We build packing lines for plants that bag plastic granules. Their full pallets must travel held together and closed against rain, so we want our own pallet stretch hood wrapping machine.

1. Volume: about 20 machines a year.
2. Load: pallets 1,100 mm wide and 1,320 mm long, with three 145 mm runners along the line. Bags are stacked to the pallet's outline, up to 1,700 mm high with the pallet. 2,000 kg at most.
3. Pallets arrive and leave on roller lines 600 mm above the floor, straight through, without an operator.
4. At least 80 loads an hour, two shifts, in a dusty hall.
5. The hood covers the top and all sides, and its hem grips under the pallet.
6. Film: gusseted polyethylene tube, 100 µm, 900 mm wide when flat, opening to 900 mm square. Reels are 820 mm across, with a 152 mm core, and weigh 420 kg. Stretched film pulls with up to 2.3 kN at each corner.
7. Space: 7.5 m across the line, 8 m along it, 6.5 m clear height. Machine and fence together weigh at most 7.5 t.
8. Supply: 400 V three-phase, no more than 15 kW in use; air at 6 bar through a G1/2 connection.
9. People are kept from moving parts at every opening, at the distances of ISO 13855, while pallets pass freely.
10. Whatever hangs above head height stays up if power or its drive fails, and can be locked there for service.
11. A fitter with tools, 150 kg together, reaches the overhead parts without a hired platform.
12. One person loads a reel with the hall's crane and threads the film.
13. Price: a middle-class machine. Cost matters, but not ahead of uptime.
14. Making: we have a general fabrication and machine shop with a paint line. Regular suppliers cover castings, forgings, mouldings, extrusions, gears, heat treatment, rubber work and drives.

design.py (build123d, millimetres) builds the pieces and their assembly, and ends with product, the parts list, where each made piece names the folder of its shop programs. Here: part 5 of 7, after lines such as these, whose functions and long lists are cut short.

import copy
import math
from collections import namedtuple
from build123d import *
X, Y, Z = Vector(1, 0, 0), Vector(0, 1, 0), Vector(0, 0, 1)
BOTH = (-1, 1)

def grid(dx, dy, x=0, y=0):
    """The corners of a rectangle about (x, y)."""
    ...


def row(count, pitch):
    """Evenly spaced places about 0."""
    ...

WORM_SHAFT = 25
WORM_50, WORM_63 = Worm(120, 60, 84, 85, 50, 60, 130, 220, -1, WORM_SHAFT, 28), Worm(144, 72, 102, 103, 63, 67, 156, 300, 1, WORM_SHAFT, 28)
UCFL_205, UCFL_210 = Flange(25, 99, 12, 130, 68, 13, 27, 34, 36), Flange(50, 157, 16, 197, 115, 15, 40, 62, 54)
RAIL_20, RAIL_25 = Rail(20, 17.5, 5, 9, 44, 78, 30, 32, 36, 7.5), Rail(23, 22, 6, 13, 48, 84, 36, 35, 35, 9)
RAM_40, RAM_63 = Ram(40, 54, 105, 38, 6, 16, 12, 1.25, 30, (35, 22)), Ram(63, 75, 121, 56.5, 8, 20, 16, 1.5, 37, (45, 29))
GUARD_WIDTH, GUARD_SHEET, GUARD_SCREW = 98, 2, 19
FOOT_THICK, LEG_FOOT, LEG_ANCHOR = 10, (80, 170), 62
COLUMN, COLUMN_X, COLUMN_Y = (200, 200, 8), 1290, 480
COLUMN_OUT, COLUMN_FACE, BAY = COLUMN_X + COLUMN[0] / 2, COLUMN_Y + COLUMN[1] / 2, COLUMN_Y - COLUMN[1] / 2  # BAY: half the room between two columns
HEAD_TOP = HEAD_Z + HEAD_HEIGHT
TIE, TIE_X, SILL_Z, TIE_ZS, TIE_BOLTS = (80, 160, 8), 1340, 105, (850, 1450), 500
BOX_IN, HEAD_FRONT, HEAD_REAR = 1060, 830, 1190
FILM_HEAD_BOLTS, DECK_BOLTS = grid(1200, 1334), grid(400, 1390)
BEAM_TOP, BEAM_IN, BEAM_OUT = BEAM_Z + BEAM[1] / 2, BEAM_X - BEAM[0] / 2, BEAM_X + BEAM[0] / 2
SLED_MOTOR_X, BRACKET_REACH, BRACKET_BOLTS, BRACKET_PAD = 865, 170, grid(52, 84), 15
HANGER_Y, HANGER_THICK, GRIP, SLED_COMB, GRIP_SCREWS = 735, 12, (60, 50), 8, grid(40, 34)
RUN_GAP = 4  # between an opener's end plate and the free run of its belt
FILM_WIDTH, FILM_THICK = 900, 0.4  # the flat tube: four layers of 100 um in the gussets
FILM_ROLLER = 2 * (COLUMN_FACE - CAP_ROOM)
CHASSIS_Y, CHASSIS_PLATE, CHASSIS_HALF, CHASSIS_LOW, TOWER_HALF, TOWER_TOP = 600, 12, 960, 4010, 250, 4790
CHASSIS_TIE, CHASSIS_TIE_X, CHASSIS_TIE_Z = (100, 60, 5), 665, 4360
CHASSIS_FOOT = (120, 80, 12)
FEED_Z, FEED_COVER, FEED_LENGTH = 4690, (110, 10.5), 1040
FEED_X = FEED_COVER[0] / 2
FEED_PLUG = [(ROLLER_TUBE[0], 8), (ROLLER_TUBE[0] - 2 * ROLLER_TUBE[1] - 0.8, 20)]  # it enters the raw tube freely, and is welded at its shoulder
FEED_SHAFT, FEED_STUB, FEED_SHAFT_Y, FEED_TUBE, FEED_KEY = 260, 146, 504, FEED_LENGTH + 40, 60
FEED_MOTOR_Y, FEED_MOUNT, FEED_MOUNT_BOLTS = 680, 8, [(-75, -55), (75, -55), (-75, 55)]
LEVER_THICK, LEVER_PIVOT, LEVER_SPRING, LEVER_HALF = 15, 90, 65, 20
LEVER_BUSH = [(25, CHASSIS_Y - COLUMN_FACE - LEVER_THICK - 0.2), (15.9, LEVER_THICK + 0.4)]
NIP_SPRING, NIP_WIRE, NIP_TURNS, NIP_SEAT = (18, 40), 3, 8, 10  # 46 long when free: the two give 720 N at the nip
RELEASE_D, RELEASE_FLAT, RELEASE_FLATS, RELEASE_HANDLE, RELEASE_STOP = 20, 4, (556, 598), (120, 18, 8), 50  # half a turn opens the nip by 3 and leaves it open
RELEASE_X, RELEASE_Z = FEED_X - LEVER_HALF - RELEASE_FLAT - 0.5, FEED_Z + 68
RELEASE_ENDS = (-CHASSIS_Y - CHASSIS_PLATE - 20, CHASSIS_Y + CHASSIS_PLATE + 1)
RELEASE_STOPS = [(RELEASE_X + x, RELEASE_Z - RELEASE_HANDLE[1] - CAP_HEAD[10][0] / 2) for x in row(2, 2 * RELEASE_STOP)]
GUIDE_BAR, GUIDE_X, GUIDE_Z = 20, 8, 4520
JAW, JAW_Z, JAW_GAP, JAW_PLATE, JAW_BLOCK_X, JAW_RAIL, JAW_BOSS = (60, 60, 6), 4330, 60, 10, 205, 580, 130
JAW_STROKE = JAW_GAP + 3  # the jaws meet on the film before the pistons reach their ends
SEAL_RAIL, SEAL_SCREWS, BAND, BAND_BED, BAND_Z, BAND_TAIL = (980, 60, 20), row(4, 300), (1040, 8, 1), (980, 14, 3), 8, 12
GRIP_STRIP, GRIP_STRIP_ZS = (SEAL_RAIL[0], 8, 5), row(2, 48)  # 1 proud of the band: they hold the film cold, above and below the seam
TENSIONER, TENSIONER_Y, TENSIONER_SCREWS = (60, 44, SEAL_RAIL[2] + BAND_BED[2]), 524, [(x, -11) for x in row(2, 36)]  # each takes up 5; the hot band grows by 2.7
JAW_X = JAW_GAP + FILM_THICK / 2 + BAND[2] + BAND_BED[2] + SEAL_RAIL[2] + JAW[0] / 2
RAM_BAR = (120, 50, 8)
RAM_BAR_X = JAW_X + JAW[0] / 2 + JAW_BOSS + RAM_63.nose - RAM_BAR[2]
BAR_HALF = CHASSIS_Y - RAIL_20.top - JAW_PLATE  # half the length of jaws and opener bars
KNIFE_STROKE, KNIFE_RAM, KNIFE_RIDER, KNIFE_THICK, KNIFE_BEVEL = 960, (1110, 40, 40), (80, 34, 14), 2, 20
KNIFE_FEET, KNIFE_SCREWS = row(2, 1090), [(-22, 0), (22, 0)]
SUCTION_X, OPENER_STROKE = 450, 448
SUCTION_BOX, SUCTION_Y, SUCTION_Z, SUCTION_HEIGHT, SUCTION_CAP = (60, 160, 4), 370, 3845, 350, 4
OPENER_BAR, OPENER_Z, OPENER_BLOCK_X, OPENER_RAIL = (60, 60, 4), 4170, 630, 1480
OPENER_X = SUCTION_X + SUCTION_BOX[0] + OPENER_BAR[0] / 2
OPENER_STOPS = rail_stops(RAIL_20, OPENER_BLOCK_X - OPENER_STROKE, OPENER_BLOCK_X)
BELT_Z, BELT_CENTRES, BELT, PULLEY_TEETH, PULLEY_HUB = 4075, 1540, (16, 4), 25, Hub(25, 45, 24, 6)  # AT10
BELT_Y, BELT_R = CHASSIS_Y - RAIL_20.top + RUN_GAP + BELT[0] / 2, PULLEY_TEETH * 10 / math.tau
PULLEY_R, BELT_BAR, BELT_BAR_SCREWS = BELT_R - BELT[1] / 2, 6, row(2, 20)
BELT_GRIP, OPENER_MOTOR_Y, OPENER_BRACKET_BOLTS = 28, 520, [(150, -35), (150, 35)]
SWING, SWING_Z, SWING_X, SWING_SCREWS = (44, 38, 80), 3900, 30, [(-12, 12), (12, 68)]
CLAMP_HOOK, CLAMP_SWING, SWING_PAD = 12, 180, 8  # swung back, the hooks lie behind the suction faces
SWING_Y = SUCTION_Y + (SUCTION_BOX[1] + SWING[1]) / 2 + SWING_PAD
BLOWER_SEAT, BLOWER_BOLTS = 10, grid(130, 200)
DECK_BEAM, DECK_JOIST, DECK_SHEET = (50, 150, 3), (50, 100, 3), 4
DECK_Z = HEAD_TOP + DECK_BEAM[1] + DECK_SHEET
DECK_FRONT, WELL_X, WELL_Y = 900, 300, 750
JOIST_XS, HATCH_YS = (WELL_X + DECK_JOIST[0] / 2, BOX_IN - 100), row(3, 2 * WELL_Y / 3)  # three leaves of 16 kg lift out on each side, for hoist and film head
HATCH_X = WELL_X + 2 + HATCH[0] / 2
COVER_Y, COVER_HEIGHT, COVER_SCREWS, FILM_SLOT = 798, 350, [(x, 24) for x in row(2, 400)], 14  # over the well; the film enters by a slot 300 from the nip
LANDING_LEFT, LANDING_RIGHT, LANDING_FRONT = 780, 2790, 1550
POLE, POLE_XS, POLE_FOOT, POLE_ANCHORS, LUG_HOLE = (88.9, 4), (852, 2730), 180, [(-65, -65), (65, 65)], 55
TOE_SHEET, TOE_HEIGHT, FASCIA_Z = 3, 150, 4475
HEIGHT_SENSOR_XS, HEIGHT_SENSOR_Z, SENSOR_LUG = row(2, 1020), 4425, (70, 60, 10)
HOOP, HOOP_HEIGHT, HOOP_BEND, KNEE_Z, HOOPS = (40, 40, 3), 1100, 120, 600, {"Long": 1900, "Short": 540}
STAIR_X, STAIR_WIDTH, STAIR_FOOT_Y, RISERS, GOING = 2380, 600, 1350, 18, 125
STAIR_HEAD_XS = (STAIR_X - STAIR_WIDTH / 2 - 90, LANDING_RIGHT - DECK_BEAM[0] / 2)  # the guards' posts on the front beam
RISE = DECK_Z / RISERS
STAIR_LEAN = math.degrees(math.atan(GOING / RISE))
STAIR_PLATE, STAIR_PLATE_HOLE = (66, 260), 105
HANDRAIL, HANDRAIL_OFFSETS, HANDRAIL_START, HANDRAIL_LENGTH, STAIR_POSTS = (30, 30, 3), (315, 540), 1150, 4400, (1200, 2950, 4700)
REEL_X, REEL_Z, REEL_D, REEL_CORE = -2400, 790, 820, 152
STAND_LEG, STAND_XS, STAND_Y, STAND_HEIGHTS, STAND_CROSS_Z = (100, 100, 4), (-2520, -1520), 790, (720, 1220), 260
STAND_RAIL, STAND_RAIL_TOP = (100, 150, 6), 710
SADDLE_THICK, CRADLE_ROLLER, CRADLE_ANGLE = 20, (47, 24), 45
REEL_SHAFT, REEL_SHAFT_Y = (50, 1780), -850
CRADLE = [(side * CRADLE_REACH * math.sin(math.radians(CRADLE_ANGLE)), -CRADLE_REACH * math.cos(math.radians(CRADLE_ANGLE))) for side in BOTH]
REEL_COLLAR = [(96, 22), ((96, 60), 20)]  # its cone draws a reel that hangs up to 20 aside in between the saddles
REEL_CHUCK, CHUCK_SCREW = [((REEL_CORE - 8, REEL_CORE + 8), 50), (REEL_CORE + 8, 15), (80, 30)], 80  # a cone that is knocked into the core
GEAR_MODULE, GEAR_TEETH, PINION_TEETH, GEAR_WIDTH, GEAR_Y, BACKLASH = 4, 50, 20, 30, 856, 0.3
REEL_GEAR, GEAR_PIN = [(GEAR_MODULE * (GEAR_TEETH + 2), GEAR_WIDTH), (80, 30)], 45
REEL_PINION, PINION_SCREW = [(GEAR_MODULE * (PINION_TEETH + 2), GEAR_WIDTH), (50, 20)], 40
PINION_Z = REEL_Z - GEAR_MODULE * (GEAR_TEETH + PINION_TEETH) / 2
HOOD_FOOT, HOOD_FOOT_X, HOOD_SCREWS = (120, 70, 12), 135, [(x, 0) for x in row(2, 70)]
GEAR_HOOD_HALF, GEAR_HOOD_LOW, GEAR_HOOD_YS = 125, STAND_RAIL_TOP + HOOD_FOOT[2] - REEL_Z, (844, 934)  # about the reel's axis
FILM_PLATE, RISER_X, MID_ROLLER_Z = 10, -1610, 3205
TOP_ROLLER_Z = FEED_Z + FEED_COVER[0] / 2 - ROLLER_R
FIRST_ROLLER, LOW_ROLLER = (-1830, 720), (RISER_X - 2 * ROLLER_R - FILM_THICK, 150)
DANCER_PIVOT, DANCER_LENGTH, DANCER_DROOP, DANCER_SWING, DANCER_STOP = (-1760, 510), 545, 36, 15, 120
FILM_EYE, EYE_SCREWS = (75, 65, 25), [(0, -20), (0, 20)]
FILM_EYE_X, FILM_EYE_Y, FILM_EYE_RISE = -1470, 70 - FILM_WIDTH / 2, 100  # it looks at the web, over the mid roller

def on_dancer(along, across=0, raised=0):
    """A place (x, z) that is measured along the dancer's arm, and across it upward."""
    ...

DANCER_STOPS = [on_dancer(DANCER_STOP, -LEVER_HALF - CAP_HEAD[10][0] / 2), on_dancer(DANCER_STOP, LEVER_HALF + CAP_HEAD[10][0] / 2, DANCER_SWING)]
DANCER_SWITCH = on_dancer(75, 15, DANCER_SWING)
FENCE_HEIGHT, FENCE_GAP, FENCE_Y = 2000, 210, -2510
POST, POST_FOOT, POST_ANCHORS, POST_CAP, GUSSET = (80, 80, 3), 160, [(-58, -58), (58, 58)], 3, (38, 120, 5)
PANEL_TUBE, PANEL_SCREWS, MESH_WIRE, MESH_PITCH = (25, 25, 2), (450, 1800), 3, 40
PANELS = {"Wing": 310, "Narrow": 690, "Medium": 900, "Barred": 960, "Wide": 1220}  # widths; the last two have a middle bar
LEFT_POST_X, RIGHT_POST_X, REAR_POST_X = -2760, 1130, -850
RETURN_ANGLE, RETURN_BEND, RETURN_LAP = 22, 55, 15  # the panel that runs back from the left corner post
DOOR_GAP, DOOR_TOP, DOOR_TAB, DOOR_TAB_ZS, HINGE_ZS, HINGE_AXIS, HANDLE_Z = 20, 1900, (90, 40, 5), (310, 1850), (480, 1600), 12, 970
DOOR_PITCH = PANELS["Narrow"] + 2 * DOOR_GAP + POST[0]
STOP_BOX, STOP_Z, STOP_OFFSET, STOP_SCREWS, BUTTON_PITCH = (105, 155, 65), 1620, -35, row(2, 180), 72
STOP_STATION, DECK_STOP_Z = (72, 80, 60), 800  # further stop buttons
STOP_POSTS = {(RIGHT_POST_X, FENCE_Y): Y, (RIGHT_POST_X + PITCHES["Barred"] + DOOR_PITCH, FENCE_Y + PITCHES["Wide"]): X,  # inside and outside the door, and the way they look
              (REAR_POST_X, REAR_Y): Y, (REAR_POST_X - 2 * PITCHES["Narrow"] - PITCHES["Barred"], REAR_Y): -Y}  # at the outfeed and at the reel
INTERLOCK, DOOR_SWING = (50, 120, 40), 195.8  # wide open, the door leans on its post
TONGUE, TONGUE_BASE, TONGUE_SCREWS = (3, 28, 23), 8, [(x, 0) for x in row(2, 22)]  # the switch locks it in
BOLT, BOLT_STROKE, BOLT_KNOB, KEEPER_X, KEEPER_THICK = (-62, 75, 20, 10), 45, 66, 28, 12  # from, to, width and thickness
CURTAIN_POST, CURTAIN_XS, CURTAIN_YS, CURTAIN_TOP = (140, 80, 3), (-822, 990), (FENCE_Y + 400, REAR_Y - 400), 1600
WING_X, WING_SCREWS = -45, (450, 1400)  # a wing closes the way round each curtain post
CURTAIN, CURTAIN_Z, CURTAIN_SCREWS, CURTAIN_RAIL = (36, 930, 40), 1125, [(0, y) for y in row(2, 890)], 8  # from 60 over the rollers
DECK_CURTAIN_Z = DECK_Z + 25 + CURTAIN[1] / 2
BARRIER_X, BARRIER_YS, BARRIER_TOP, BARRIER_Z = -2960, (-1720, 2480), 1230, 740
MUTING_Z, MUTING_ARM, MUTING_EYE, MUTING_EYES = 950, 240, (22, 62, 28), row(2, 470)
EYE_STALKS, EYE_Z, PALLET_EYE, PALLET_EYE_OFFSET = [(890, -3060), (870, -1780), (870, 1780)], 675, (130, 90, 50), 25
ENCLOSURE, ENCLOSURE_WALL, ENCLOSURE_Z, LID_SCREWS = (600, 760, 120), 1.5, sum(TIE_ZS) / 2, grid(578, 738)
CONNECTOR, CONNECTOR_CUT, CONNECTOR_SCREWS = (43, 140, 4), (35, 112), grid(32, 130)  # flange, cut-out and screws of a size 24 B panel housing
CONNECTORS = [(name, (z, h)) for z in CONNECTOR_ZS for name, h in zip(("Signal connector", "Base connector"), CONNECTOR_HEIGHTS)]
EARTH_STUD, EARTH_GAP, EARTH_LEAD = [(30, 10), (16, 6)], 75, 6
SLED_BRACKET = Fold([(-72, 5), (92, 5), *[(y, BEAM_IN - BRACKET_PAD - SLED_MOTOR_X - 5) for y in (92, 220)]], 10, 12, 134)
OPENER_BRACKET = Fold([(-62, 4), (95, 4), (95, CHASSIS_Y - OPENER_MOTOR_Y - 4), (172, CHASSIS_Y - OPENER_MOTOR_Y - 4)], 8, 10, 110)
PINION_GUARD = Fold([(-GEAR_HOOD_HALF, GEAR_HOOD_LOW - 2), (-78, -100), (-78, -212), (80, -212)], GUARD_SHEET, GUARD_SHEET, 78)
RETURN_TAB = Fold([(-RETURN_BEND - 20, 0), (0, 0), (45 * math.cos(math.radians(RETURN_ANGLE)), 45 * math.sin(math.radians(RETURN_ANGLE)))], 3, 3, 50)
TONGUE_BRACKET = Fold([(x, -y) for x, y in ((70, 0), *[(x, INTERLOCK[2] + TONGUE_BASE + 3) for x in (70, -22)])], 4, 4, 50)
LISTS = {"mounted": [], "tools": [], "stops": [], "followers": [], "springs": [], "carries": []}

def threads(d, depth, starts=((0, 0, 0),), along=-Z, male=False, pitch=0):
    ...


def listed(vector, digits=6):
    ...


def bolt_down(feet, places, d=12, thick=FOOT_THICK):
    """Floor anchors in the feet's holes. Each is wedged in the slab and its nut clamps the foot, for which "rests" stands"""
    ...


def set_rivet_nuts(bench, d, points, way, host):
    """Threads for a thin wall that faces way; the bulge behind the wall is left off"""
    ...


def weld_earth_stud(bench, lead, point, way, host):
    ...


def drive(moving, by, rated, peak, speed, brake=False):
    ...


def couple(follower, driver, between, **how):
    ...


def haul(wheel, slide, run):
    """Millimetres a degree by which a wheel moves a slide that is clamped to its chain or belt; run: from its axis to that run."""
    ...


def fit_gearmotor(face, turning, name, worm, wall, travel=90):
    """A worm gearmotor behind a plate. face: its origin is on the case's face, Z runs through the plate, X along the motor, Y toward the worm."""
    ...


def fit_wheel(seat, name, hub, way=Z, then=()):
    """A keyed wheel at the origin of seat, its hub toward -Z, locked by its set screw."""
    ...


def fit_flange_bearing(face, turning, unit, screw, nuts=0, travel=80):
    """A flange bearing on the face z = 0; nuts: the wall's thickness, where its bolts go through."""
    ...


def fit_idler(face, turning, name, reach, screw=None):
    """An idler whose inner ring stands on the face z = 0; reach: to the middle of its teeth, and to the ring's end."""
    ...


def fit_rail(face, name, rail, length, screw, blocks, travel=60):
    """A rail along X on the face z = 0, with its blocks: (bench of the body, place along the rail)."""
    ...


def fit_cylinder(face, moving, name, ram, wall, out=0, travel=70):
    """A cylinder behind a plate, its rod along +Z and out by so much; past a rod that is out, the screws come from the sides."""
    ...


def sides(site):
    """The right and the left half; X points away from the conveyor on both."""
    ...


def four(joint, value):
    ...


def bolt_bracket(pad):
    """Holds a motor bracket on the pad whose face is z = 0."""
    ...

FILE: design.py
def fit_film_roller(holder, name, x, z, cover=False, way=Z, travel=200):
    """A free roller along Y on a fixed axle, whose ends the caller screws to its frame."""
    fixed = holder.aside()
    roller = fixed.joint(name, "hinge", (x, 0, z), Y)
    shell = roller.put("Film roller tube", (x, -FILM_ROLLER / 2, z), z=Y)
    tread = roller.put("Feed cover", (x, -FEED_LENGTH / 2, z), Y, FILM_ROLLER, z=Y, glue=shell) if cover else shell
    for end in BOTH:
        roller.put("Roller cap", (x, end * FILM_ROLLER / 2, z), Y * end, z=Y * end, crimp=shell)
    fixed.put("Film roller axle", (x, -COLUMN_FACE, z), Y, 2 * COLUMN_FACE, z=Y)
    holder.bring(fixed, name, way, travel)
    return roller, tread


def build_opener_bar(side, hand):
    bar = side.aside()
    duct = bar.put("Opener bar", (OPENER_X, side.way(X).X * BAR_HALF, OPENER_Z), x=X, y=Z)
    bar.put("Hose spigot", (OPENER_X + OPENER_BAR[0] / 2, 0, OPENER_Z), X, z=X, weld=duct)
    halves = {"rear": bar, "front": bar.at(y=-Y)}
    for half in halves.values():
        half.put("Opener end plate", (OPENER_BLOCK_X, BAR_HALF + JAW_PLATE / 2, OPENER_Z), Y, x=X, y=Z, weld=duct)
        box = half.put("Suction box", (SUCTION_X + SUCTION_BOX[0] / 2, SUCTION_Y, SUCTION_Z), -X, weld=duct)
        half.put("Swing pad", (SUCTION_X + SWING_X, SWING_Y - (SWING[1] + SWING_PAD) / 2, SWING_Z + SWING[2] / 2), Y, x=X, y=Z, weld=box)
        for z, way in ((-SUCTION_CAP / 2, -Z), (SUCTION_HEIGHT + SUCTION_CAP / 2, Z)):
            half.put("Suction box cap", (SUCTION_X + SUCTION_BOX[0] / 2, SUCTION_Y, SUCTION_Z + z), way, weld=box)
    for end, half in halves.items():
        seat = half.at((SUCTION_X + SWING_X, SWING_Y, SWING_Z))
        clamp = seat.joint(f"{end} {hand} corner clamp", "hinge", (0, 0, 0), seat.way(Y).cross(seat.way(X)), (0, CLAMP_SWING))
        pair = seat.place("Swing actuator"), clamp.place("Swing actuator shaft", (0, 0, -18))
        seat.step(pair, Y)
        seat.screws("Screw M5x45", [(x, SWING[1] / 2, z) for x, z in SWING_SCREWS], Y)
        clamp.put("Corner clamp", (0, 0, -10), -Z, x=X, y=Y)
        clamp.screws("Set screw M6x8", [(13, 0, -10)], X)
        drive(clamp, pair, 2, 2.4, 360)
    side.bring(bar, hand + " opener bar", -Z, 300)


def build_jaw(side, hand):
    jaw = side.aside()
    beam = jaw.put("Seal jaw", (JAW_X, side.way(X).X * BAR_HALF, JAW_Z), x=X, y=Z)
    jaw.put("Jaw boss", (JAW_X + JAW[0] / 2, 0, JAW_Z), X, z=X, weld=beam)
    for end in BOTH:
        jaw.put("Jaw end plate", (JAW_BLOCK_X, end * (BAR_HALF + JAW_PLATE / 2), JAW_Z), Y * end, x=X, y=Z, weld=beam)
    face = jaw.at((JAW_X - JAW[0] / 2, 0, JAW_Z), Y, Z, -X)
    rail = face.put("Sealing rail", y=Y, z=Z)
    face.screws("Sunk screw M6x30", [(y, -10, SEAL_RAIL[2]) for y in SEAL_SCREWS])
    face.put("Band bed", (0, BAND_Z, SEAL_RAIL[2] + BAND_BED[2] / 2), glue=rail)
    face.put("Grip strip", [(0, z, SEAL_RAIL[2] + GRIP_STRIP[2] / 2) for z in GRIP_STRIP_ZS], glue=rail)
    tensioners = [face.put("Band tensioner", (end * TENSIONER_Y, 0, 0), x=X * end) for end in BOTH]
    face.screws("Screw M5x16", [(end * TENSIONER_Y + y, z, 10) for y, z in TENSIONER_SCREWS for end in BOTH], then=[Z * 20])
    face.put("Heating band", (0, BAND_Z, TENSIONER[2]), clamp=tensioners)  # it slides on its bed as it grows
    if hand == "right":
        top = jaw.at((JAW_X, 0, JAW_Z + JAW[1] / 2), Y, -X)
        knife = top.joint("knife", "slide", (0, 0, KNIFE_RAM[2] / 2), X, (0, KNIFE_STROKE)).at((-KNIFE_STROKE / 2, 0, 0))
        pair, seat = (top.place("Knife cylinder"), knife.place("Knife cylinder rider")), KNIFE_RAM[2] + KNIFE_RIDER[2]
        top.step(pair)
        top.screws("Screw M6x16", [(x, 0, 8) for x in KNIFE_FEET])
        knife.put("Knife", (0, 0, seat + KNIFE_THICK / 2))
        knife.screws("Screw M5x12", [(x, y, seat + KNIFE_THICK) for x, y in KNIFE_SCREWS])
        drive(knife, pair, 250, 295, 1000)
    side.bring(jaw, hand + " jaw unit", Z, 550)


def build_feed(head):
    feed = head.joint("film feed", "hinge", (-FEED_X, 0, FEED_Z), Y)
    roller = feed.at((-FEED_X, 0, FEED_Z), X, -Z, Y).aside()
    shell = roller.put("Feed tube", (0, 0, -FEED_TUBE / 2))
    for end, name in zip(BOTH, ("Feed stub", "Feed shaft")):
        journal = roller.at(z=Z * end).aside()
        shaft = journal.put(name, (0, 0, FEED_SHAFT_Y))
        journal.put("Feed hub", (0, 0, FEED_TUBE / 2 + FEED_PLUG[0][1]), Z, FEED_SHAFT, z=-Z, weld=[shaft, shell])
        roller.bring(journal, shaft, Z * end, 200)
    cover = roller.put("Feed cover", (0, 0, -FEED_LENGTH / 2), -Z, 1300, glue=shell)
    head.bring(roller, "feed roller", Z, 200)
    for end in BOTH:
        fit_flange_bearing(head.at((-FEED_X, end * (CHASSIS_Y + CHASSIS_PLATE), FEED_Z), X, Z, Y * end), feed, UCFL_205, "Bolt M12x25", travel=180)

    outside = CHASSIS_Y + CHASSIS_PLATE
    stops = head.screws("Screw M10x12", [(x, -outside, z) for x, z in RELEASE_STOPS], -Y)
    release = head.joint("nip release", "hinge", (RELEASE_X, 0, RELEASE_Z), -Y, (0, 180), holds_by="hand").at((RELEASE_X, 0, RELEASE_Z), X, -Z, Y)
    crank = release.aside()
    cam = crank.put("Release shaft")
    handle = crank.put("Release handle", (0, 0, -outside - 0.5 - RELEASE_HANDLE[2] / 2), -Z, weld=cam)
    release.bring(crank, "nip release", -Z, RELEASE_ENDS[1] - RELEASE_ENDS[0])
    release.put("Lever washer", (0, 0, RELEASE_ENDS[1]))
    release.screws("Bolt M10x20", [(0, 0, RELEASE_ENDS[1] + 2.5)])
    LISTS["stops"] += [{"joint": release.body, "at": at, "between": [handle, stop]} for at, stop in zip((180, 0), stops)]

    lever = head.joint("nip levers", "hinge", (FEED_X, 0, FEED_Z - LEVER_PIVOT), Y, (0, 3))
    spring_x, spring_y, spring_z = FEED_X + LEVER_HALF, COLUMN_FACE + LEVER_THICK / 2, FEED_Z + LEVER_SPRING
    for end in BOTH:
        wall = head.at((FEED_X, end * CHASSIS_Y, FEED_Z - LEVER_PIVOT), X, Z, Y * -end)
        wall.put("Lever bush")
        head.screws("Screw M6x10", [(spring_x + NIP_SPRING[1], end * spring_y, spring_z)], -X, [Z * 100])
        arm = lever.put("Nip lever", (FEED_X, end * spring_y, FEED_Z), [Y * -end * 18, Z * 250], y=Z, z=Y * end)
        lever.screws("Screw M6x10", [(spring_x, end * spring_y, spring_z)], X, [Z * 100])
        neck = sum(length for _, length in LEVER_BUSH)
        wall.put("Lever washer", (0, 0, neck), X, 250)
        wall.screws("Bolt M10x45", [(0, 0, neck + 2.5)], then=[X * 250])
        spring = head.put("Nip spring", (spring_x, end * spring_y, spring_z), z=X)
        LISTS["springs"].append({"copy": spring, "from": lever.via((spring_x, end * spring_y, spring_z)), "to": head.via((spring_x + NIP_SPRING[1], end * spring_y, spring_z))})
    LISTS["followers"].append({"joint": lever.body, "between": [arm, cam], "toward": -1})
    pinch, tread = fit_film_roller(lever, "pinch roller", FEED_X, FEED_Z, cover=True, way=[X * 100, Z * 200])
    for end in BOTH:
        lever.screws("Sunk screw M10x35", [(FEED_X, end * (COLUMN_FACE + LEVER_THICK), FEED_Z)], Y * end, [Y * end * 60])
    couple(pinch, feed, (tread, cover), friction=True)


def fit_feed_drive(head):
    """It goes on from the deck, once that is in place."""
    feed = head.on("film feed")
    feed.put("Feed sleeve", (-FEED_X, FEED_MOTOR_Y, FEED_Z), Y, 150, z=-Y)
    feed.put("Key 8x7", (-FEED_X, FEED_MOTOR_Y + WORM_50.width / 2, FEED_Z), X, z=Y, x=X)
    face = head.at((-FEED_X, FEED_MOTOR_Y, FEED_Z), X, Z, -Y)
    face.put("Feed spacer", [(x, z, FEED_MOUNT) for x, z in FEED_MOUNT_BOLTS], -Z)
    unit = face.aside()
    unit.put("Feed motor plate", (0, 0, FEED_MOUNT / 2))
    drive(feed, fit_gearmotor(unit, feed, "Gearmotor 550 W", WORM_50, FEED_MOUNT), 45, 80, 560, brake=True)
    face.bring(unit, "feed drive", -Z, 150)
    face.screws("Screw M10x80", [(x, z, 0) for x, z in FEED_MOUNT_BOLTS], -Z, [Z * -120])
    feed.put("Lever washer", (-FEED_X, FEED_MOTOR_Y + WORM_50.width, FEED_Z), Y, z=Y)
    feed.screws("Bolt M10x20", [(-FEED_X, FEED_MOTOR_Y + WORM_50.width + 2.5, FEED_Z)], Y)


def build_film_head(site):
    """The film head is built on the bench and craned into the head ring."""
    head = site.aside()
    ties = head.put("Head tie", [(x, -CHASSIS_Y, CHASSIS_TIE_Z) for x in row(2, 2 * CHASSIS_TIE_X)], z=Y, y=Z)
    head.put("Blower seat", (-CHASSIS_TIE_X, 0, CHASSIS_TIE_Z + (CHASSIS_TIE[1] + BLOWER_SEAT) / 2), weld=ties[0])
    plates = [head.put("Head plate", (0, end * (CHASSIS_Y + CHASSIS_PLATE / 2), HEAD_TOP), Y * end, x=X, y=Z, weld=ties) for end in BOTH]
    for side in sides(head).values():
        side.put("Cylinder bar", (RAM_BAR_X, -CHASSIS_Y, JAW_Z), Z, 550, z=Y, y=X, weld=plates)
    for end, wall in zip(BOTH, plates):
        head.put("Head foot", [(x, end * (CHASSIS_Y + CHASSIS_PLATE + CHASSIS_FOOT[1] / 2), HEAD_TOP + CHASSIS_FOOT[2] / 2) for x, y in FILM_HEAD_BOLTS if y > 0], Y * end, y=Y * end, z=Z, weld=wall)
        head.put("Spring seat", (FEED_X + LEVER_HALF + NIP_SPRING[1] + NIP_SEAT / 2, end * (COLUMN_FACE + LEVER_THICK / 2), FEED_Z + LEVER_SPRING), x=Y, y=Z, weld=wall)
    weld_earth_stud(head, "film head", (CHASSIS_HALF - EARTH_GAP, CHASSIS_Y, JAW_Z), -Y, plates[1])
    jaws = {hand: side.joint(hand + " seal jaw", "slide", (JAW_X, 0, JAW_Z), -X, (0, JAW_STROKE)) for hand, side in sides(head).items()}
    bars = {hand: side.joint("opener" if hand == "right" else "left opener", "slide", (OPENER_X, 0, OPENER_Z), X, (-OPENER_STROKE, 0), after=four("corner clamp", CLAMP_SWING)) for hand, side in sides(head).items()}
    for end in BOTH:
        wall = head.at((0, end * CHASSIS_Y, 0), X, Z, Y * -end)
        fit_rail(wall.at((0, JAW_Z, 0)), "Jaw rail", RAIL_20, JAW_RAIL, "Screw M5x16", [(jaws["right"], JAW_BLOCK_X), (jaws["left"], -JAW_BLOCK_X)])
        fit_rail(wall.at((0, OPENER_Z, 0)), "Opener rail", RAIL_20, OPENER_RAIL, "Screw M5x16", [(bars["right"], OPENER_BLOCK_X), (bars["left"], -OPENER_BLOCK_X)])
        wall.screws("Screw M10x12", [(side * x, OPENER_Z + across, 0) for x, across in OPENER_STOPS for side in BOTH], then=[Z * 40])
    grips = {}
    for (hand, side), run in zip(sides(head).items(), BOTH):
        build_jaw(jaws[hand], hand)
        drive(jaws[hand], fit_cylinder(side.at((RAM_BAR_X + RAM_BAR[2], 0, JAW_Z), Y, Z, -X), jaws[hand], "Cylinder 63x63", RAM_63, RAM_BAR[2], travel=118), 1680, 1870, 100)
        build_opener_bar(bars[hand], hand)
        for moving, middle in ((jaws[hand], (JAW_BLOCK_X, JAW_Z)), (bars[hand], (OPENER_BLOCK_X, OPENER_Z))):
            for end in BOTH:
                moving.screws("Screw M5x16", [(x, end * BAR_HALF, z) for x, z in grid(RAIL_20.along, RAIL_20.across, *middle)], Y * -end)
        grip = bars[hand].at((OPENER_BLOCK_X, BELT_Y, BELT_Z + run * BELT_R), z=Z * -run).aside()  # Z points to the belt's toothed side
        grips[hand] = grip.put("Belt grip", (0, -BELT[0] / 2 - RUN_GAP, 0), y=Z, z=-Y)
        grip.put("Belt clamp bar", (0, 0, (BELT[1] + BELT_BAR) / 2), -Y)
        grip.screws("Set screw M6x8", [(x, 0, BELT[1] / 2 + BELT_BAR + 8) for x in BELT_BAR_SCREWS])
        bars[hand].bring(grip, hand + " belt clamp", -Z, 200)
        bars[hand].screws("Screw M6x20", [(OPENER_BLOCK_X + x, BAR_HALF, BELT_Z + run * BELT_R + z) for x, z in GRIP_SCREWS], -Y)

    motor = head.joint("opener pulley", "hinge", (BELT_CENTRES / 2, BELT_Y, BELT_Z), Y)
    unit = head.at((BELT_CENTRES / 2, OPENER_MOTOR_Y, BELT_Z), Z, X, Y).aside()
    unit.put("Opener motor bracket")
    drive(bars["right"], fit_gearmotor(unit, motor, "Gearmotor 370 W", WORM_50, OPENER_BRACKET.thick), 900, 1600, 290)
    pulley = fit_wheel(unit.at((0, 0, BELT_Y - OPENER_MOTOR_Y)).on(motor.body), "Opener pulley", PULLEY_HUB)
    head.bring(unit, "opener drive", -Z, 450)
    foot = head.at((BELT_CENTRES / 2, CHASSIS_Y - OPENER_BRACKET.thick, BELT_Z), X, Z, -Y)
    foot.put("Lever washer", [(*place, 0) for place in OPENER_BRACKET_BOLTS], Z, 30)
    foot.screws("Bolt M10x25", [(*place, 2.5) for place in OPENER_BRACKET_BOLTS])
    idler = head.joint("opener idler", "hinge", (-BELT_CENTRES / 2, BELT_Y, BELT_Z), Y)
    idle = fit_idler(head.at((-BELT_CENTRES / 2, CHASSIS_Y, BELT_Z), X, Z, -Y), idler, "Opener idler", (CHASSIS_Y - BELT_Y, 33), "Bolt M12x55")
    belt = head.put("Opener belt", (-BELT_CENTRES / 2, BELT_Y, BELT_Z), "threaded", x=X, y=Z)
    couple(idler, motor, (idle, pulley), belt=belt)
    couple(motor, bars["right"], (pulley, grips["right"]), belt=belt, ratio=1 / haul(motor, bars["right"], Z * -BELT_R))
    couple(bars["left"], motor, (grips["left"], pulley), belt=belt, ratio=haul(motor, bars["left"], Z * BELT_R))

    for side in sides(head).values():
        guide = side.aside()
        rod = guide.put("Guide bar", (GUIDE_X + 1 + GUIDE_BAR / 2, 0, GUIDE_Z), z=Y)
        guide.put("Film guide", (GUIDE_X, 0, GUIDE_Z), -X, y=X, z=Z, weld=rod)
        side.bring(guide, rod, Z, 400)
        for end in BOTH:
            side.screws("Screw M8x25", [(GUIDE_X + 1 + GUIDE_BAR / 2, end * (CHASSIS_Y + CHASSIS_PLATE), GUIDE_Z)], Y * end)
    build_feed(head)
    seat = head.at((-CHASSIS_TIE_X, 0, CHASSIS_TIE_Z + CHASSIS_TIE[1] / 2 + BLOWER_SEAT))
    seat.put("Blower")
    seat.screws("Screw M8x20", [(x, y, 10) for x, y in BLOWER_BOLTS])
    site.bring(head, "film head", Z, 700)
    site.screws("Screw M8x25", [(x, y, HEAD_TOP + CHASSIS_FOOT[2]) for x, y in FILM_HEAD_BOLTS])


def weld_guard(deck, size, middle, along, floor, toe=True):
    width, edge = HOOPS[size], deck.at((*middle, DECK_Z), along, Z.cross(along))
    frame = edge.put(size + " guard hoop", (-width / 2, 0, 0), weld=floor)
    edge.put(size + " knee rail", ((HOOP[0] - width) / 2, 0, KNEE_Z), Y, z=X, y=Z, weld=frame)
    if toe:
        edge.put(size + " toe board", (0, 0, TOE_HEIGHT / 2 + 5), Y, x=X, y=Z, weld=frame)
    return frame


def build_deck(site):
    half, level, sheet = DECK_BEAM[0] / 2, HEAD_TOP + DECK_BEAM[1] / 2, DECK_Z - DECK_SHEET / 2
    pole_y, lug_z, lug = half - LANDING_FRONT, HEAD_TOP + CHASSIS_FOOT[2] / 2, CHASSIS_FOOT[1] / 2
    stringer_xs = [STAIR_X + x for x in row(2, STAIR_WIDTH + DECK_BEAM[0])]
    pole_bolts = [x - 20 * side for x, side in zip(POLE_XS, BOTH)]
    for x, side in zip(POLE_XS, BOTH):
        pole = site.at((x, pole_y, 0)).aside()
        shaft = pole.put("Pole", (0, 0, FOOT_THICK))
        foot = pole.put("Pole foot", (0, 0, FOOT_THICK / 2), -Z, weld=shaft)
        pole.put("Pole cap", (0, 0, HEAD_TOP - FOOT_THICK / 2), x=X * side, y=Y, weld=shaft)
        site.bring(pole, shaft)
        bolt_down([foot], POLE_ANCHORS)

    stair, up = site.aside(), Z.rotate(Axis.X, STAIR_LEAN)
    slope = stair.at((0, STAIR_FOOT_Y, FOOT_THICK), X, up.cross(X), up)
    stringers = [slope.put("Stringer", (stringer_xs[0], 0, 0))]
    treads = stair.put("Tread", [(STAIR_X, STAIR_FOOT_Y + 5 - k * GOING, k * RISE) for k in range(1, RISERS)], X, weld=stringers)
    stringers.append(slope.put("Stringer", (stringer_xs[1], 0, 0), X, weld=treads))
    feet = []
    for x, side, stringer in zip(stringer_xs, BOTH, stringers):
        feet.append(stair.put("Stair plate", (x, STAIR_FOOT_Y + 35, FOOT_THICK / 2), -Z, x=-X, weld=stringer))
        stair.put("Stair plate", (x, STAIR_PLATE_HOLE - DECK_FRONT - LUG_HOLE, HEAD_TOP - FOOT_THICK / 2), weld=stringer)
        posts = slope.put("Stair post", [(x + side * (half + HANDRAIL[0] / 2), -60, z) for z in STAIR_POSTS], X * side, z=Y, weld=stringer)
        slope.put("Handrail", [(x + side * (half - HANDRAIL[0] / 2), y, HANDRAIL_START) for y in HANDRAIL_OFFSETS], X * -side, weld=posts)
    site.bring(stair, "stair", Y)
    bolt_down(feet, [(0, -STAIR_PLATE_HOLE)])

    deck = site.aside()
    front = deck.put("Deck front beam", (-COLUMN_OUT, half - DECK_FRONT, level), z=X, y=Z)
    flanks = deck.put("Deck side beam", [(side * (COLUMN_OUT - half), 2 * half - DECK_FRONT, level) for side in BOTH], z=Y, y=Z, weld=front)
    cross = deck.put("Deck cross beam", [(2 * half - COLUMN_OUT, y, level) for y in (-WELL_Y - half, WELL_Y + half, HEAD_REAR - half)], z=X, y=Z, weld=flanks)
    for side in sides(deck).values():
        joists = side.put("Deck joist", [(x, -WELL_Y, DECK_Z - DECK_SHEET - DECK_JOIST[1] / 2) for x in JOIST_XS], z=Y, y=Z, weld=cross[:2])
        side.put("Deck bearer", [(JOIST_XS[0] + DECK_JOIST[0] / 2, y, DECK_Z - DECK_SHEET - HANDRAIL[1] / 2) for y in row(2, HATCH_YS[-1])], z=X, y=Z, weld=joists)
    deck.put("Well kerb", (TOE_SHEET / 2 - WELL_X, 0, DECK_Z), x=Y, y=Z, weld=joists[0])
    weld_earth_stud(deck, "deck", (COLUMN_OUT, -COLUMN_Y, HEAD_TOP + EARTH_GAP), X, flanks[1])
    short = deck.put("Landing joist", [((LANDING_LEFT + LANDING_RIGHT) / 2 + x, 2 * half - LANDING_FRONT, level) for x in row(3, (LANDING_RIGHT - LANDING_LEFT) / 2 - half)], z=Y, y=Z, weld=front)
    rim = deck.put("Landing beam", (LANDING_LEFT, pole_y, level), z=X, y=Z, weld=short)
    for end, beam in zip(BOTH, cross):
        deck.put("Head foot", [(x, end * (WELL_Y - lug), lug_z) for x, y in DECK_BOLTS if y > 0], -Z, y=Y * -end, z=Z, weld=beam)
    deck.put("Landing lug", [(x, pole_y + half + lug, lug_z) for x in pole_bolts], -Z, weld=rim)
    deck.put("Landing lug", [(x, -DECK_FRONT - lug, lug_z) for x in stringer_xs], -Z, x=-X, weld=front)
    deck.put("Sensor lug", [(x, -DECK_FRONT - SENSOR_LUG[1] / 2, HEIGHT_SENSOR_Z - SENSOR_LUG[2] / 2) for x in HEIGHT_SENSOR_XS], -Y, weld=front)
    fore = deck.put("Deck front plate", (0, -WELL_Y, sheet), -Y, weld=[front, cross[0]])
    aft = deck.put("Deck rear plate", (0, (HEAD_REAR + WELL_Y) / 2, sheet), Y, weld=cross[1:])
    middle = ((LANDING_LEFT + LANDING_RIGHT) / 2, -(LANDING_FRONT + DECK_FRONT) / 2)
    landing = deck.put("Landing plate", (middle[0], middle[1] + half, sheet), weld=[rim, front, *short])
    deck.put("Fascia", ((LANDING_LEFT - 5 - COLUMN_OUT) / 2, -DECK_FRONT - TOE_SHEET / 2, (FASCIA_Z + DECK_Z + TOE_HEIGHT) / 2), -Y, x=X, y=Z, weld=front)
    weld_guard(deck, "Long", ((LANDING_LEFT - COLUMN_OUT) / 2, half - DECK_FRONT), X, fore, toe=False)
    weld_guard(deck, "Long", (half - COLUMN_OUT, (HEAD_REAR - DECK_FRONT) / 2), Y, [fore, aft])
    right_guard = weld_guard(deck, "Long", (COLUMN_OUT - half, (HEAD_REAR - DECK_FRONT) / 2), Y, [fore, aft])
    weld_guard(deck, "Long", (-(HOOPS["Short"] + 120) / 2, HEAD_REAR - half), X, aft)
    weld_guard(deck, "Short", ((HOOPS["Long"] + 120) / 2, HEAD_REAR - half), X, aft)
    weld_guard(deck, "Long", (middle[0], pole_y), X, landing)
    weld_guard(deck, "Short", (LANDING_LEFT + half, middle[1] + 20), Y, landing)
    stair_head = [weld_guard(deck, "Short", (STAIR_HEAD_XS[0] - HOOPS["Short"] / 2, half - DECK_FRONT), X, landing),
                  weld_guard(deck, "Short", (STAIR_HEAD_XS[1], half - DECK_FRONT - HOOPS["Short"] / 2), Y, landing)]
    curtains = [deck.at((x + way.X * (HOOP[0] / 2 + CURTAIN_RAIL), half - DECK_FRONT, DECK_CURTAIN_Z), Z.cross(way), Z, way) for x, way in zip(STAIR_HEAD_XS, (X, -X))]
    for face, guard in zip(curtains, stair_head):
        face.put("Curtain rail", (0, 0, -CURTAIN_RAIL / 2), weld=guard)
    stop = deck.at((COLUMN_OUT - half - HOOP[0] / 2 - CURTAIN_RAIL, (HEAD_REAR - DECK_FRONT - HOOPS["Long"]) / 2, DECK_Z + DECK_STOP_Z), -Y, Z, -X)
    stop.put("Curtain rail", (0, DECK_CURTAIN_Z - DECK_Z - DECK_STOP_Z, -CURTAIN_RAIL / 2), weld=right_guard)
    for joist in every("Deck joist"):
        set_rivet_nuts(deck, 6, [(spot(joist).X, y, DECK_Z - DECK_SHEET) for y in HATCH_YS], Z, joist)
    for end, host in zip(BOTH, (fore, aft)):
        set_rivet_nuts(deck, 6, [(x, end * (COVER_Y + y), DECK_Z) for x, y in COVER_SCREWS], Z, host)
    site.bring(deck, "deck", [Z * 60, Y * 20, Z * 370, Y * -300])
    site.screws("Screw M8x25", [(x, y, HEAD_TOP + CHASSIS_FOOT[2]) for x, y in DECK_BOLTS])
    for hand, side in sides(site).items():
        for y in HATCH_YS:
            side.put("Deck left plate" if hand == "left" and not y else "Deck right plate", (HATCH_X, y, sheet), [Z * 300, X * -40, Z * 900], x=X, y=Y)
        side.screws("Button screw M6x16", [(x, y, DECK_Z) for x in JOIST_XS for y in HATCH_YS])
    under = HEAD_TOP - FOOT_THICK
    site.screws("Bolt M12x25", [(x, pole_y + half + LUG_HOLE, under) for x in pole_bolts] + [(x, -DECK_FRONT - LUG_HOLE, under) for x in stringer_xs], -Z)
    site.put("Height sensor", [(x, -DECK_FRONT - SENSOR_LUG[1] / 2, HEIGHT_SENSOR_Z) for x in HEIGHT_SENSOR_XS])
    for face in curtains:  # whoever steps off the stair stops the machine, which is reset only at the front fence
        fit_sensor_box(site.at(face.origin, *face.axes), "Light curtain", CURTAIN_SCREWS)
    face = site.at(stop.origin, *stop.axes)
    fit_stop_station(face, lambda: face.screws("Screw M6x10", [(0, y, 5) for y in STOP_SCREWS]))


def fit_stop_station(face, fasten):
    face.put("Stop station")
    fasten()
    face.put("Stop button", (0, 0, STOP_STATION[2] - 30))


def cover_well(site):
    cover = site.at((0, 0, DECK_Z)).aside()
    top = cover.put("Well cover", y=X, z=Z)
    for end in BOTH:
        cover.put("Well cover end", (0, end * COVER_Y, 0), Y * end, y=Y * end, z=Z, weld=top)
    site.bring(cover, "well cover", Z, 1200)
    site.screws("Button screw M6x16", [(x, end * (COVER_Y + y), DECK_Z + GUARD_SHEET) for x, y in COVER_SCREWS for end in BOTH])


def weld_film_brackets(frame, columns):
    for end, column in zip(BOTH, columns):
        y = end * (COLUMN_FACE + FILM_PLATE / 2)
        frame.put("Unwind plate", (-DANCER_PIVOT[0], y, DANCER_PIVOT[1]), Y * end, x=-X, y=Z, weld=column)
        bracket = frame.put("Mid roller bracket", (-RISER_X, y, MID_ROLLER_Z), Y * end, x=-X, y=Z, weld=column)
        if end < 0:
            frame.put("Film sensor arm", (-FILM_EYE_X - CURTAIN_RAIL / 2, FILM_EYE_Y, MID_ROLLER_Z + FILM_EYE_RISE), X, x=Y, y=Z, weld=bracket)


def fit_sensor_box(face, name, screws, thin=None):
    """thin: the thin-walled tube under it, which gets rivet nuts."""
    if thin:
        set_rivet_nuts(face, 5, [(x, y, 0) for x, y in screws], Z, thin)
    face.put(name)
    face.screws("Screw M5x30" if thin else "Screw M5x25", [(x, y, 20) for x, y in screws], then=[Z * 60])

def build_film_path(site):
    for name, (x, z) in {"first": FIRST_ROLLER, "low": LOW_ROLLER, "mid": (RISER_X, MID_ROLLER_Z), "top": (RISER_X, TOP_ROLLER_Z)}.items():
        fit_film_roller(site, name + " film roller", x, z, way=-X, travel=300)
        for end in BOTH:
            site.screws("Bolt M10x25", [(x, end * (COLUMN_FACE + FILM_PLATE), z)], Y * end)
    fit_sensor_box(site.at((FILM_EYE_X, FILM_EYE_Y, MID_ROLLER_Z + FILM_EYE_RISE), -Y, Z, -X), "Film end sensor", EYE_SCREWS)
    site.put("Dancer switch", (DANCER_SWITCH[0], COLUMN_FACE, DANCER_SWITCH[1]), -Y, z=-Y)
    (px, pz), (x, z) = DANCER_PIVOT, on_dancer(DANCER_LENGTH)
    dancer, neck = site.joint("dancer", "hinge", (px, 0, pz), Y, (0, DANCER_SWING)), sum(length for _, length in LEVER_BUSH)
    fit_film_roller(dancer, "dancer roller", x, z)
    for end in BOTH:
        face = site.at((0, end * (COLUMN_FACE + FILM_PLATE), 0), X, Z, Y * end)
        swung = face.on(dancer.body)
        stops = face.screws("Screw M10x12", [(*place, 0) for place in DANCER_STOPS])
        face.put("Lever bush", (px, pz, 0))
        swung.put("Dancer spacer", (x, z, -FILM_PLATE))
        arm = swung.put("Dancer arm", (px, pz, neck - 0.2 - LEVER_THICK / 2), x=Vector(x - px, z - pz))
        face.put("Lever washer", (px, pz, neck))
        face.screws("Bolt M10x45", [(px, pz, neck + 2.5)])
        swung.screws("Bolt M10x45", [(x, z, neck - 0.2)])
    LISTS["stops"] += [{"joint": "dancer", "at": at, "between": [arm, stop]} for at, stop in zip((0, DANCER_SWING), stops)]


def build_reel_stand(site):
    stand, feet, outside = site.aside(), [], STAND_Y + STAND_RAIL[0] / 2
    cross = stand.put("Stand cross tube", [(x, STAND_LEG[1] / 2 - STAND_Y, STAND_CROSS_Z) for x in STAND_XS], z=Y, y=Z)
    for end in BOTH:
        legs = []
        for name, x, top, bar in zip(("Stand short leg", "Stand tall leg"), STAND_XS, STAND_HEIGHTS, cross):
            legs.append(stand.put(name, (x, end * STAND_Y, FOOT_THICK), Y * end, weld=bar))
            feet.append(stand.put("Pole foot", (x, end * STAND_Y, FOOT_THICK / 2), -Z, weld=legs[-1]))
            stand.put("Stand cap", (x, end * STAND_Y, top + 2), weld=legs[-1])
        rail = stand.put("Stand rail", (STAND_XS[0] + STAND_LEG[0] / 2, end * STAND_Y, STAND_RAIL_TOP - STAND_RAIL[1] / 2), Y * end, 150, z=X, y=Z, weld=legs)
        stand.put("Reel saddle", (REEL_X, end * STAND_Y, REEL_Z), x=X, y=Z, weld=rail)
    stand.put("Stand pad", (REEL_X + BRACKET_REACH, outside + BRACKET_PAD / 2, PINION_Z), Y, x=X, y=Z, weld=rail)
    stand.put("Pinion guard", (REEL_X, outside + PINION_GUARD.length / 2, REEL_Z), Y, y=X, z=Z, weld=rail)
    weld_earth_stud(stand, "reel drive", (STAND_XS[0], outside, STAND_CROSS_Z + 2 * EARTH_GAP), Y, legs[0])
    site.bring(stand, "reel stand", -X, 100)
    bolt_down(feet, POLE_ANCHORS)
    for end in BOTH:
        site.put("Cradle roller", [(REEL_X + x, end * (STAND_Y + SADDLE_THICK / 2), REEL_Z + z) for x, z in CRADLE], Y * end, z=Y * end)

    motor = site.joint("reel drive", "hinge", (REEL_X, GEAR_Y, PINION_Z), Y)
    face_y = outside + BEAM_IN - SLED_MOTOR_X
    unit = site.at((REEL_X, face_y, PINION_Z), -X, -Z, -Y).aside()
    unit.put("Reel motor bracket", y=-X, z=Z)
    # Geared for the bare core, from which it pays out 590 mm/s; it follows the feed's encoder, and the dancer's switch trims it.
    drive(motor, fit_gearmotor(unit, motor, "Reel gearmotor", WORM_63, SLED_BRACKET.thick), 33, 56, 1120, brake=True)
    seat = unit.at((0, 0, face_y - GEAR_Y), z=-Z).on(motor.body)
    pinion = seat.put("Reel pinion", way=-Z)
    seat.screws("Set screw M6x8", [(-WORM_SHAFT / 2 - 8, 0, PINION_SCREW)], -X, [X * -10, Y * -150])
    site.bring(unit, "reel drive unit", Y)
    bolt_bracket(site.at((REEL_X + BRACKET_REACH, outside + BRACKET_PAD, PINION_Z), X, Z, Y))
    return motor, pinion


def load_reel(site, motor, pinion):
    """The reel's shaft is lowered onto its cradle rollers, and its gear into the pinion."""
    reel = site.joint("reel", "hinge", (REEL_X, 0, REEL_Z), -Y, lifts_off=True)
    gap = (-Z).rotate(Axis.Y, 180 / GEAR_TEETH)
    spool = reel.at((REEL_X, 0, REEL_Z), gap, Y.cross(gap), Y).aside()
    shaft = spool.put("Reel shaft", (0, 0, REEL_SHAFT_Y))
    spool.put("Film reel", (0, 0, -FILM_WIDTH / 2), Z, 1500)
    for end in BOTH:
        half = spool.at(z=Z * end)
        nose = (FILM_WIDTH - REEL_CHUCK[0][1]) / 2
        half.put("Reel chuck", (0, 0, nose), Z, 600)
        half.screws("Set screw M10x16", [(-REEL_SHAFT[0] / 2 - 16, 0, nose + CHUCK_SCREW)], -X)
        back = STAND_Y - SADDLE_THICK / 2 - 1 - sum(length for _, length in REEL_COLLAR)
        half.put("Reel collar", (0, 0, back), Z, 300)
        half.screws("Set screw M10x16", [(-REEL_SHAFT[0] / 2 - 16, 0, back + REEL_COLLAR[0][1] / 2)], -X, [X * -20])
    gear = spool.put("Reel gear", (0, 0, GEAR_Y))
    spool.put("Gear pin", (-40, 0, GEAR_Y + GEAR_PIN), X, z=X, press=[shaft, gear])
    site.bring(spool, "reel", Z, 900)
    couple(reel, motor, (gear, pinion), ratio=PINION_TEETH / GEAR_TEETH)
    guard, (near, far) = site.at((REEL_X, 0, REEL_Z)).aside(), GEAR_HOOD_YS
    strap = guard.put("Gear hood", (0, (near + far) / 2, 0), y=X, z=Z)
    guard.put("Gear hood face", (0, far + GUARD_SHEET / 2, 0), Y, x=X, y=Z, weld=strap)
    wall = guard.put("Gear hood back", (0, near - GUARD_SHEET / 2, 0), -Y, x=X, y=Z, weld=strap)
    guard.put("Gear hood foot", (HOOD_FOOT_X, STAND_Y, GEAR_HOOD_LOW - HOOD_FOOT[2] / 2), -Z, weld=wall)
    site.bring(guard, "gear hood")
    site.screws("Screw M6x20", [(REEL_X + HOOD_FOOT_X + x, STAND_Y + y, REEL_Z + GEAR_HOOD_LOW) for x, y in HOOD_SCREWS])


def weld_post(post, x=0):
    shaft = post.put("Fence post", (x, 0, FOOT_THICK))
    foot = post.put("Post foot", (x, 0, FOOT_THICK / 2), -Z, weld=shaft)
    post.put("Post cap", (x, 0, FENCE_HEIGHT + POST_CAP / 2), weld=shaft)
    post.step([post.place("Post gusset", X * x + way * POST[0] / 2 + Z * FOOT_THICK, x=way, y=Z, weld=[shaft, foot]) for way in (X, Y, -X, -Y)], Z, FENCE_HEIGHT + 50)
    return shaft, foot


def stand_post(spot):
    """A post that carries a stop button is turned so that its holes look the button's way."""
    way = STOP_POSTS.get((spot.origin.X, spot.origin.Y))
    if way is not None:
        spot = spot.at(x=Z.cross(way), y=-way)
    post = spot.aside()
    shaft, foot = weld_post(post)
    spot.bring(post, shaft, Z, 20)
    bolt_down([foot], POST_ANCHORS)
    if way is not None:
        face = spot.at((0, -POST[1] / 2, STOP_Z), X, Z, -Y)
        fit_stop_station(face, screw_to_post(face, "Screw M6x20", [(0, y, 0) for y in STOP_SCREWS], Z, 5))


def weld_panel(panel, size, top=FENCE_HEIGHT, stile="Panel stile", mesh=None):
    """A frame from x = 0 along X, with the mesh spot welded on its +Y face."""
    width, half = PANELS[size], PANEL_TUBE[0] / 2
    low = panel.put(size + " panel rail", (0, 0, FENCE_GAP + half), z=X)
    places = [(half, X), (width - half, -X), *[(width / 2, X)] * (width > PANELS["Medium"])]
    stiles = [panel.put(stile, (x, 0, FENCE_GAP + 2 * half), x=inward, weld=low) for x, inward in places]
    high = panel.put(size + " panel rail", (0, 0, top - half), z=X, weld=stiles)
    panel.put(mesh or size + " mesh", (width / 2, half, (FENCE_GAP + top) / 2), Y, z=Y, weld=[low, high, *stiles[:2]])
    return stiles


def screw_to_post(bench, screw, seats, way, grip):
    """Rivet nuts at the seats on the nearest post; returns what drives the screws, once the piece between is in place."""
    set_rivet_nuts(bench, 6, seats, way, min(every("Fence post"), key=lambda post: (spot(post) - bench.point(seats[0])).length))
    return lambda: bench.screws(screw, [Vector(seat) + way * grip for seat in seats], way, [way * 120])


def screw_stile(line, x, way):
    return screw_to_post(line, "Screw M6x16", [(x, 0, z) for z in PANEL_SCREWS], way, PANEL_TUBE[2])


def run_fence(site, start, runs, standing=None):
    """Panels and posts that follow on from the post at start, up to one that may be standing; returns the last post's place."""
    spot = Vector(start)
    for way, size in runs:
        line = site.at(spot + way * POST[0] / 2, way, Z.cross(way))
        spot += way * (PANELS[size] + POST[0])
        if spot != standing:
            stand_post(site.at(spot))
        panel, ends = line.aside(), [screw_stile(line, 0, X), screw_stile(line, PANELS[size], -X)]
        line.bring(panel, weld_panel(panel, size)[0], Y, 60)
        for fasten in ends:
            fasten()
    return spot


DOOR_LOCK = "guard door lock with handle and sliding bolt"


def build_door(jamb):
    """A welded frame of two posts and a lintel, its left post at the origin; the door swings out."""
    pitch, front = DOOR_PITCH, -POST[1] / 2
    frame = jamb.aside()
    (left, left_foot), (right, right_foot) = weld_post(frame), weld_post(frame, pitch)
    frame.put("Door lintel", (POST[0] / 2, 0, FENCE_HEIGHT - POST[1] / 2), z=X, y=Z, weld=[left, right])
    hinges = [(pitch - (POST[0] + DOOR_GAP) / 2, front - HINGE_AXIS, z) for z in HINGE_ZS]
    frame.put("Hinge pin half", hinges, -Y, weld=right)
    keeper = frame.put("Door keeper", (KEEPER_X, front, HANDLE_Z), -Y, x=Z, y=-Y, weld=left)
    jamb.bring(frame, "door frame", Z, 20)
    bolt_down([left_foot, right_foot], POST_ANCHORS)
    heights = (STOP_Z + STOP_SCREWS[1], PANEL_SCREWS[1])
    fasten = screw_to_post(jamb, "Screw M6x35", [(0, front, z) for z in heights], -Y, 20)
    jamb.put("Door switch", (0, front, sum(heights) / 2), -Y, x=X, y=Z)
    fasten()
    door = jamb.joint("door", "hinge", hinges[0], Z, (0, DOOR_SWING), lifts_off=True, after={"door bolt": BOLT_STROKE}, holds_by=["Door bolt-1", keeper]).aside()
    edge = POST[0] / 2 + DOOR_GAP
    stiles = weld_panel(door.at((edge, front + PANEL_TUBE[1] / 2, 0)), "Narrow", DOOR_TOP, "Door stile", "Door mesh")
    door.put("Hinge eye half", hinges, -Y, weld=stiles[1])
    tabs = door.put("Door tab", [(edge + PANEL_TUBE[0] - 3 - DOOR_TAB[0] / 2, front - DOOR_TAB[2] / 2, z) for z in DOOR_TAB_ZS], -Y, x=X, y=Z, weld=stiles[0])
    door.put("Tongue bracket", (0, front, sum(heights) / 2), -Y, x=Z, y=X, weld=stiles[0])
    seat = door.at((0, front - INTERLOCK[2] - 1, sum(heights) / 2), X, Z, -Y)
    seat.put("Switch tongue", way=-Z)
    seat.screws("Screw M5x12", [(*place, TONGUE_BASE + TONGUE_BRACKET.thick) for place in TONGUE_SCREWS])
    lock = door.at((edge + PANEL_TUBE[0] / 2, front, HANDLE_Z), X, Z, -Y)
    set_rivet_nuts(lock, 5, [(*place, 0) for place in EYE_SCREWS], Z, stiles[0])
    jamb.bring(door, "door", Z, 60)
    jamb.steps[-1]["turn"] = {"at": listed(jamb.point(hinges[0])), "axis": listed(Z), "angle": 90}
    lock.steps = jamb.steps
    lock.step([lock.place("Door handle"), lock.joint("door bolt", "slide", (0, 0, 10), X, (0, BOLT_STROKE)).place("Door bolt")], [X * BOLT_STROKE, Z * 100])
    lock.screws("Screw M5x30", [(*place, 20) for place in EYE_SCREWS], then=[Z * 60])
    LISTS["stops"].append({"joint": "door", "at": 0, "between": [tabs[0], left]})
    return jamb.point((pitch, 0, 0))


def build_fence(site):
    corner = Vector(LEFT_POST_X, FENCE_Y)
    stand_post(site.at(corner))
    run_fence(site, corner, [(X, "Medium"), (X, "Narrow")])
    face = site.at(corner + Vector(PANELS["Medium"] + POST[0], -POST[1] / 2, STOP_Z), X, Z, -Y)
    fasten = screw_to_post(face, "Screw M6x20", [(0, y, 0) for y in STOP_SCREWS], Z, 5)
    face.put("Stop box")
    fasten()
    for name, y in zip(("Reset button", "Stop button"), row(2, BUTTON_PITCH)):
        face.put(name, (STOP_OFFSET, y, STOP_BOX[2] - 30))

    bend, way = corner + Vector(-(POST[0] + RETURN_TAB.thick) / 2, RETURN_BEND), Y.rotate(Axis.Z, RETURN_ANGLE)
    line = site.at(bend, way, way.cross(Z)).at((RETURN_LAP, (RETURN_TAB.thick + PANEL_TUBE[1]) / 2, 0))
    stand_post(line.at((PANELS["Medium"] + POST[0] / 2, 0, 0), y=-Y))
    panel = line.aside()
    stile = weld_panel(panel, "Medium")[0]
    tabs = site.at(bend)
    panel.step([tabs.place("Return tab", (0, 0, z), y=Y, z=-X, weld=stile) for z in PANEL_SCREWS], -Y)
    seats = [(RETURN_TAB.thick / 2, -RETURN_BEND, z) for z in PANEL_SCREWS]
    ends = [screw_to_post(tabs, "Screw M6x16", seats, -X, RETURN_TAB.thick), screw_stile(line, PANELS["Medium"], -X)]
    line.bring(panel, "return panel", Z, FENCE_HEIGHT)
    for fasten in ends:
        fasten()

    jamb = Vector(RIGHT_POST_X + PANELS["Barred"] + POST[0], FENCE_Y)
    under_stair = jamb + Vector(DOOR_PITCH, 2 * (PANELS["Wide"] + POST[0]))
    stand_post(site.at(under_stair))
    last = run_fence(site, under_stair, [(-X, "Barred"), (Y, "Wide"), (Y, "Wide"), (-X, "Medium")])
    run_fence(site, build_door(site.at(jamb)), [(Y, "Wide"), (Y, "Wide")], under_stair)
    run_fence(site, jamb, [(-X, "Barred")])
    stand_post(site.at((REAR_POST_X, last.Y, 0)))
    run_fence(site, (REAR_POST_X, last.Y, 0), [(-X, "Narrow"), (-X, "Narrow"), (-X, "Barred")])


def stand_curtain(spot, out):
    """A post with a light curtain that looks along +X, and a wing that reaches out to the fence."""
    post, face, flank = spot.aside(), CURTAIN_POST[0] / 2, CURTAIN_POST[1] / 2
    shaft = post.put("Curtain post", (0, 0, FOOT_THICK))
    foot = post.put("Post foot", (0, 0, FOOT_THICK / 2), -Z, weld=shaft)
    post.put("Curtain post cap", (0, 0, CURTAIN_TOP + POST_CAP / 2), weld=shaft)
    arms = [post.put("Muting arm", (face - HANDRAIL[0] / 2, end * flank, MUTING_Z), Y * end, z=Y * end, x=X, weld=shaft) for end in BOTH]
    fit_sensor_box(post.at((face, 0, CURTAIN_Z), Y, Z, X), "Light curtain", CURTAIN_SCREWS, shaft)
    for y, arm in zip(MUTING_EYES, arms):
        fit_sensor_box(post.at((face, y, MUTING_Z), -Z, Y, X), "Muting sensor", EYE_SCREWS, arm)
    spot.bring(post, shaft, -X, 50)
    bolt_down([foot], POST_ANCHORS)
    line = spot.at(X * WING_X + out * flank, out, -X)
    set_rivet_nuts(line, 6, [(0, 0, z) for z in WING_SCREWS], X, shaft)
    wing = line.aside()
    line.bring(wing, weld_panel(wing, "Wing", CURTAIN_TOP, "Wing stile")[0], -Y, 60)
    line.screws("Screw M6x16", [(PANEL_TUBE[2], 0, z) for z in WING_SCREWS], X, [X * 120])


def stand_barrier(spot):
    """A short post whose light curtain, looking along +X, guards the opening where reels are loaded."""
    post = spot.aside()
    shaft = post.put("Barrier post", (0, 0, FOOT_THICK))
    foot = post.put("Post foot", (0, 0, FOOT_THICK / 2), -Z, weld=shaft)
    post.put("Post cap", (0, 0, BARRIER_TOP + POST_CAP / 2), weld=shaft)
    fit_sensor_box(post.at((POST[0] / 2, 0, BARRIER_Z), Y, Z, X), "Light curtain", CURTAIN_SCREWS, shaft)
    spot.bring(post, shaft, Z, 50)
    bolt_down([foot], POST_ANCHORS)


def build_guards(site):
    for end, y in zip(BOTH, CURTAIN_YS):
        stand_curtain(site.at((CURTAIN_XS[0], y, 0)), Y * end)
        stand_curtain(site.at((CURTAIN_XS[1], y, 0), -X, -Y), Y * -end)
    for y, way in zip(BARRIER_YS, (Y, -Y)):
        stand_barrier(site.at((BARRIER_X, y, 0), way, Z.cross(way)))
    for x, y in EYE_STALKS:
        stalk = site.at((x, y, 0)).aside()
        shaft = stalk.put("Photocell stalk", (0, 0, FOOT_THICK))
        foot = stalk.put("Conveyor foot", (0, 0, FOOT_THICK / 2), -Z, weld=shaft)
        fit_sensor_box(stalk.at((PALLET_EYE_OFFSET, -HANDRAIL[1] / 2, EYE_Z), X, Z, -Y), "Pallet photocell", [(-PALLET_EYE_OFFSET, z) for _, z in EYE_SCREWS], shaft)
        site.bring(stalk, shaft, Z, 50)
        bolt_down([foot], [(0, LEG_ANCHOR)])


ENCLOSURE_THREADS = (threads(6, 12, [(*place, ENCLOSURE[2]) for place in LID_SCREWS])
                     + threads(4, 5.5, [(ENCLOSURE[0] / 2, z + dz, h + dh) for _, (z, h) in CONNECTORS for dh, dz in CONNECTOR_SCREWS], -X))
TIE_FACE = TIE_X + TIE[0] / 2
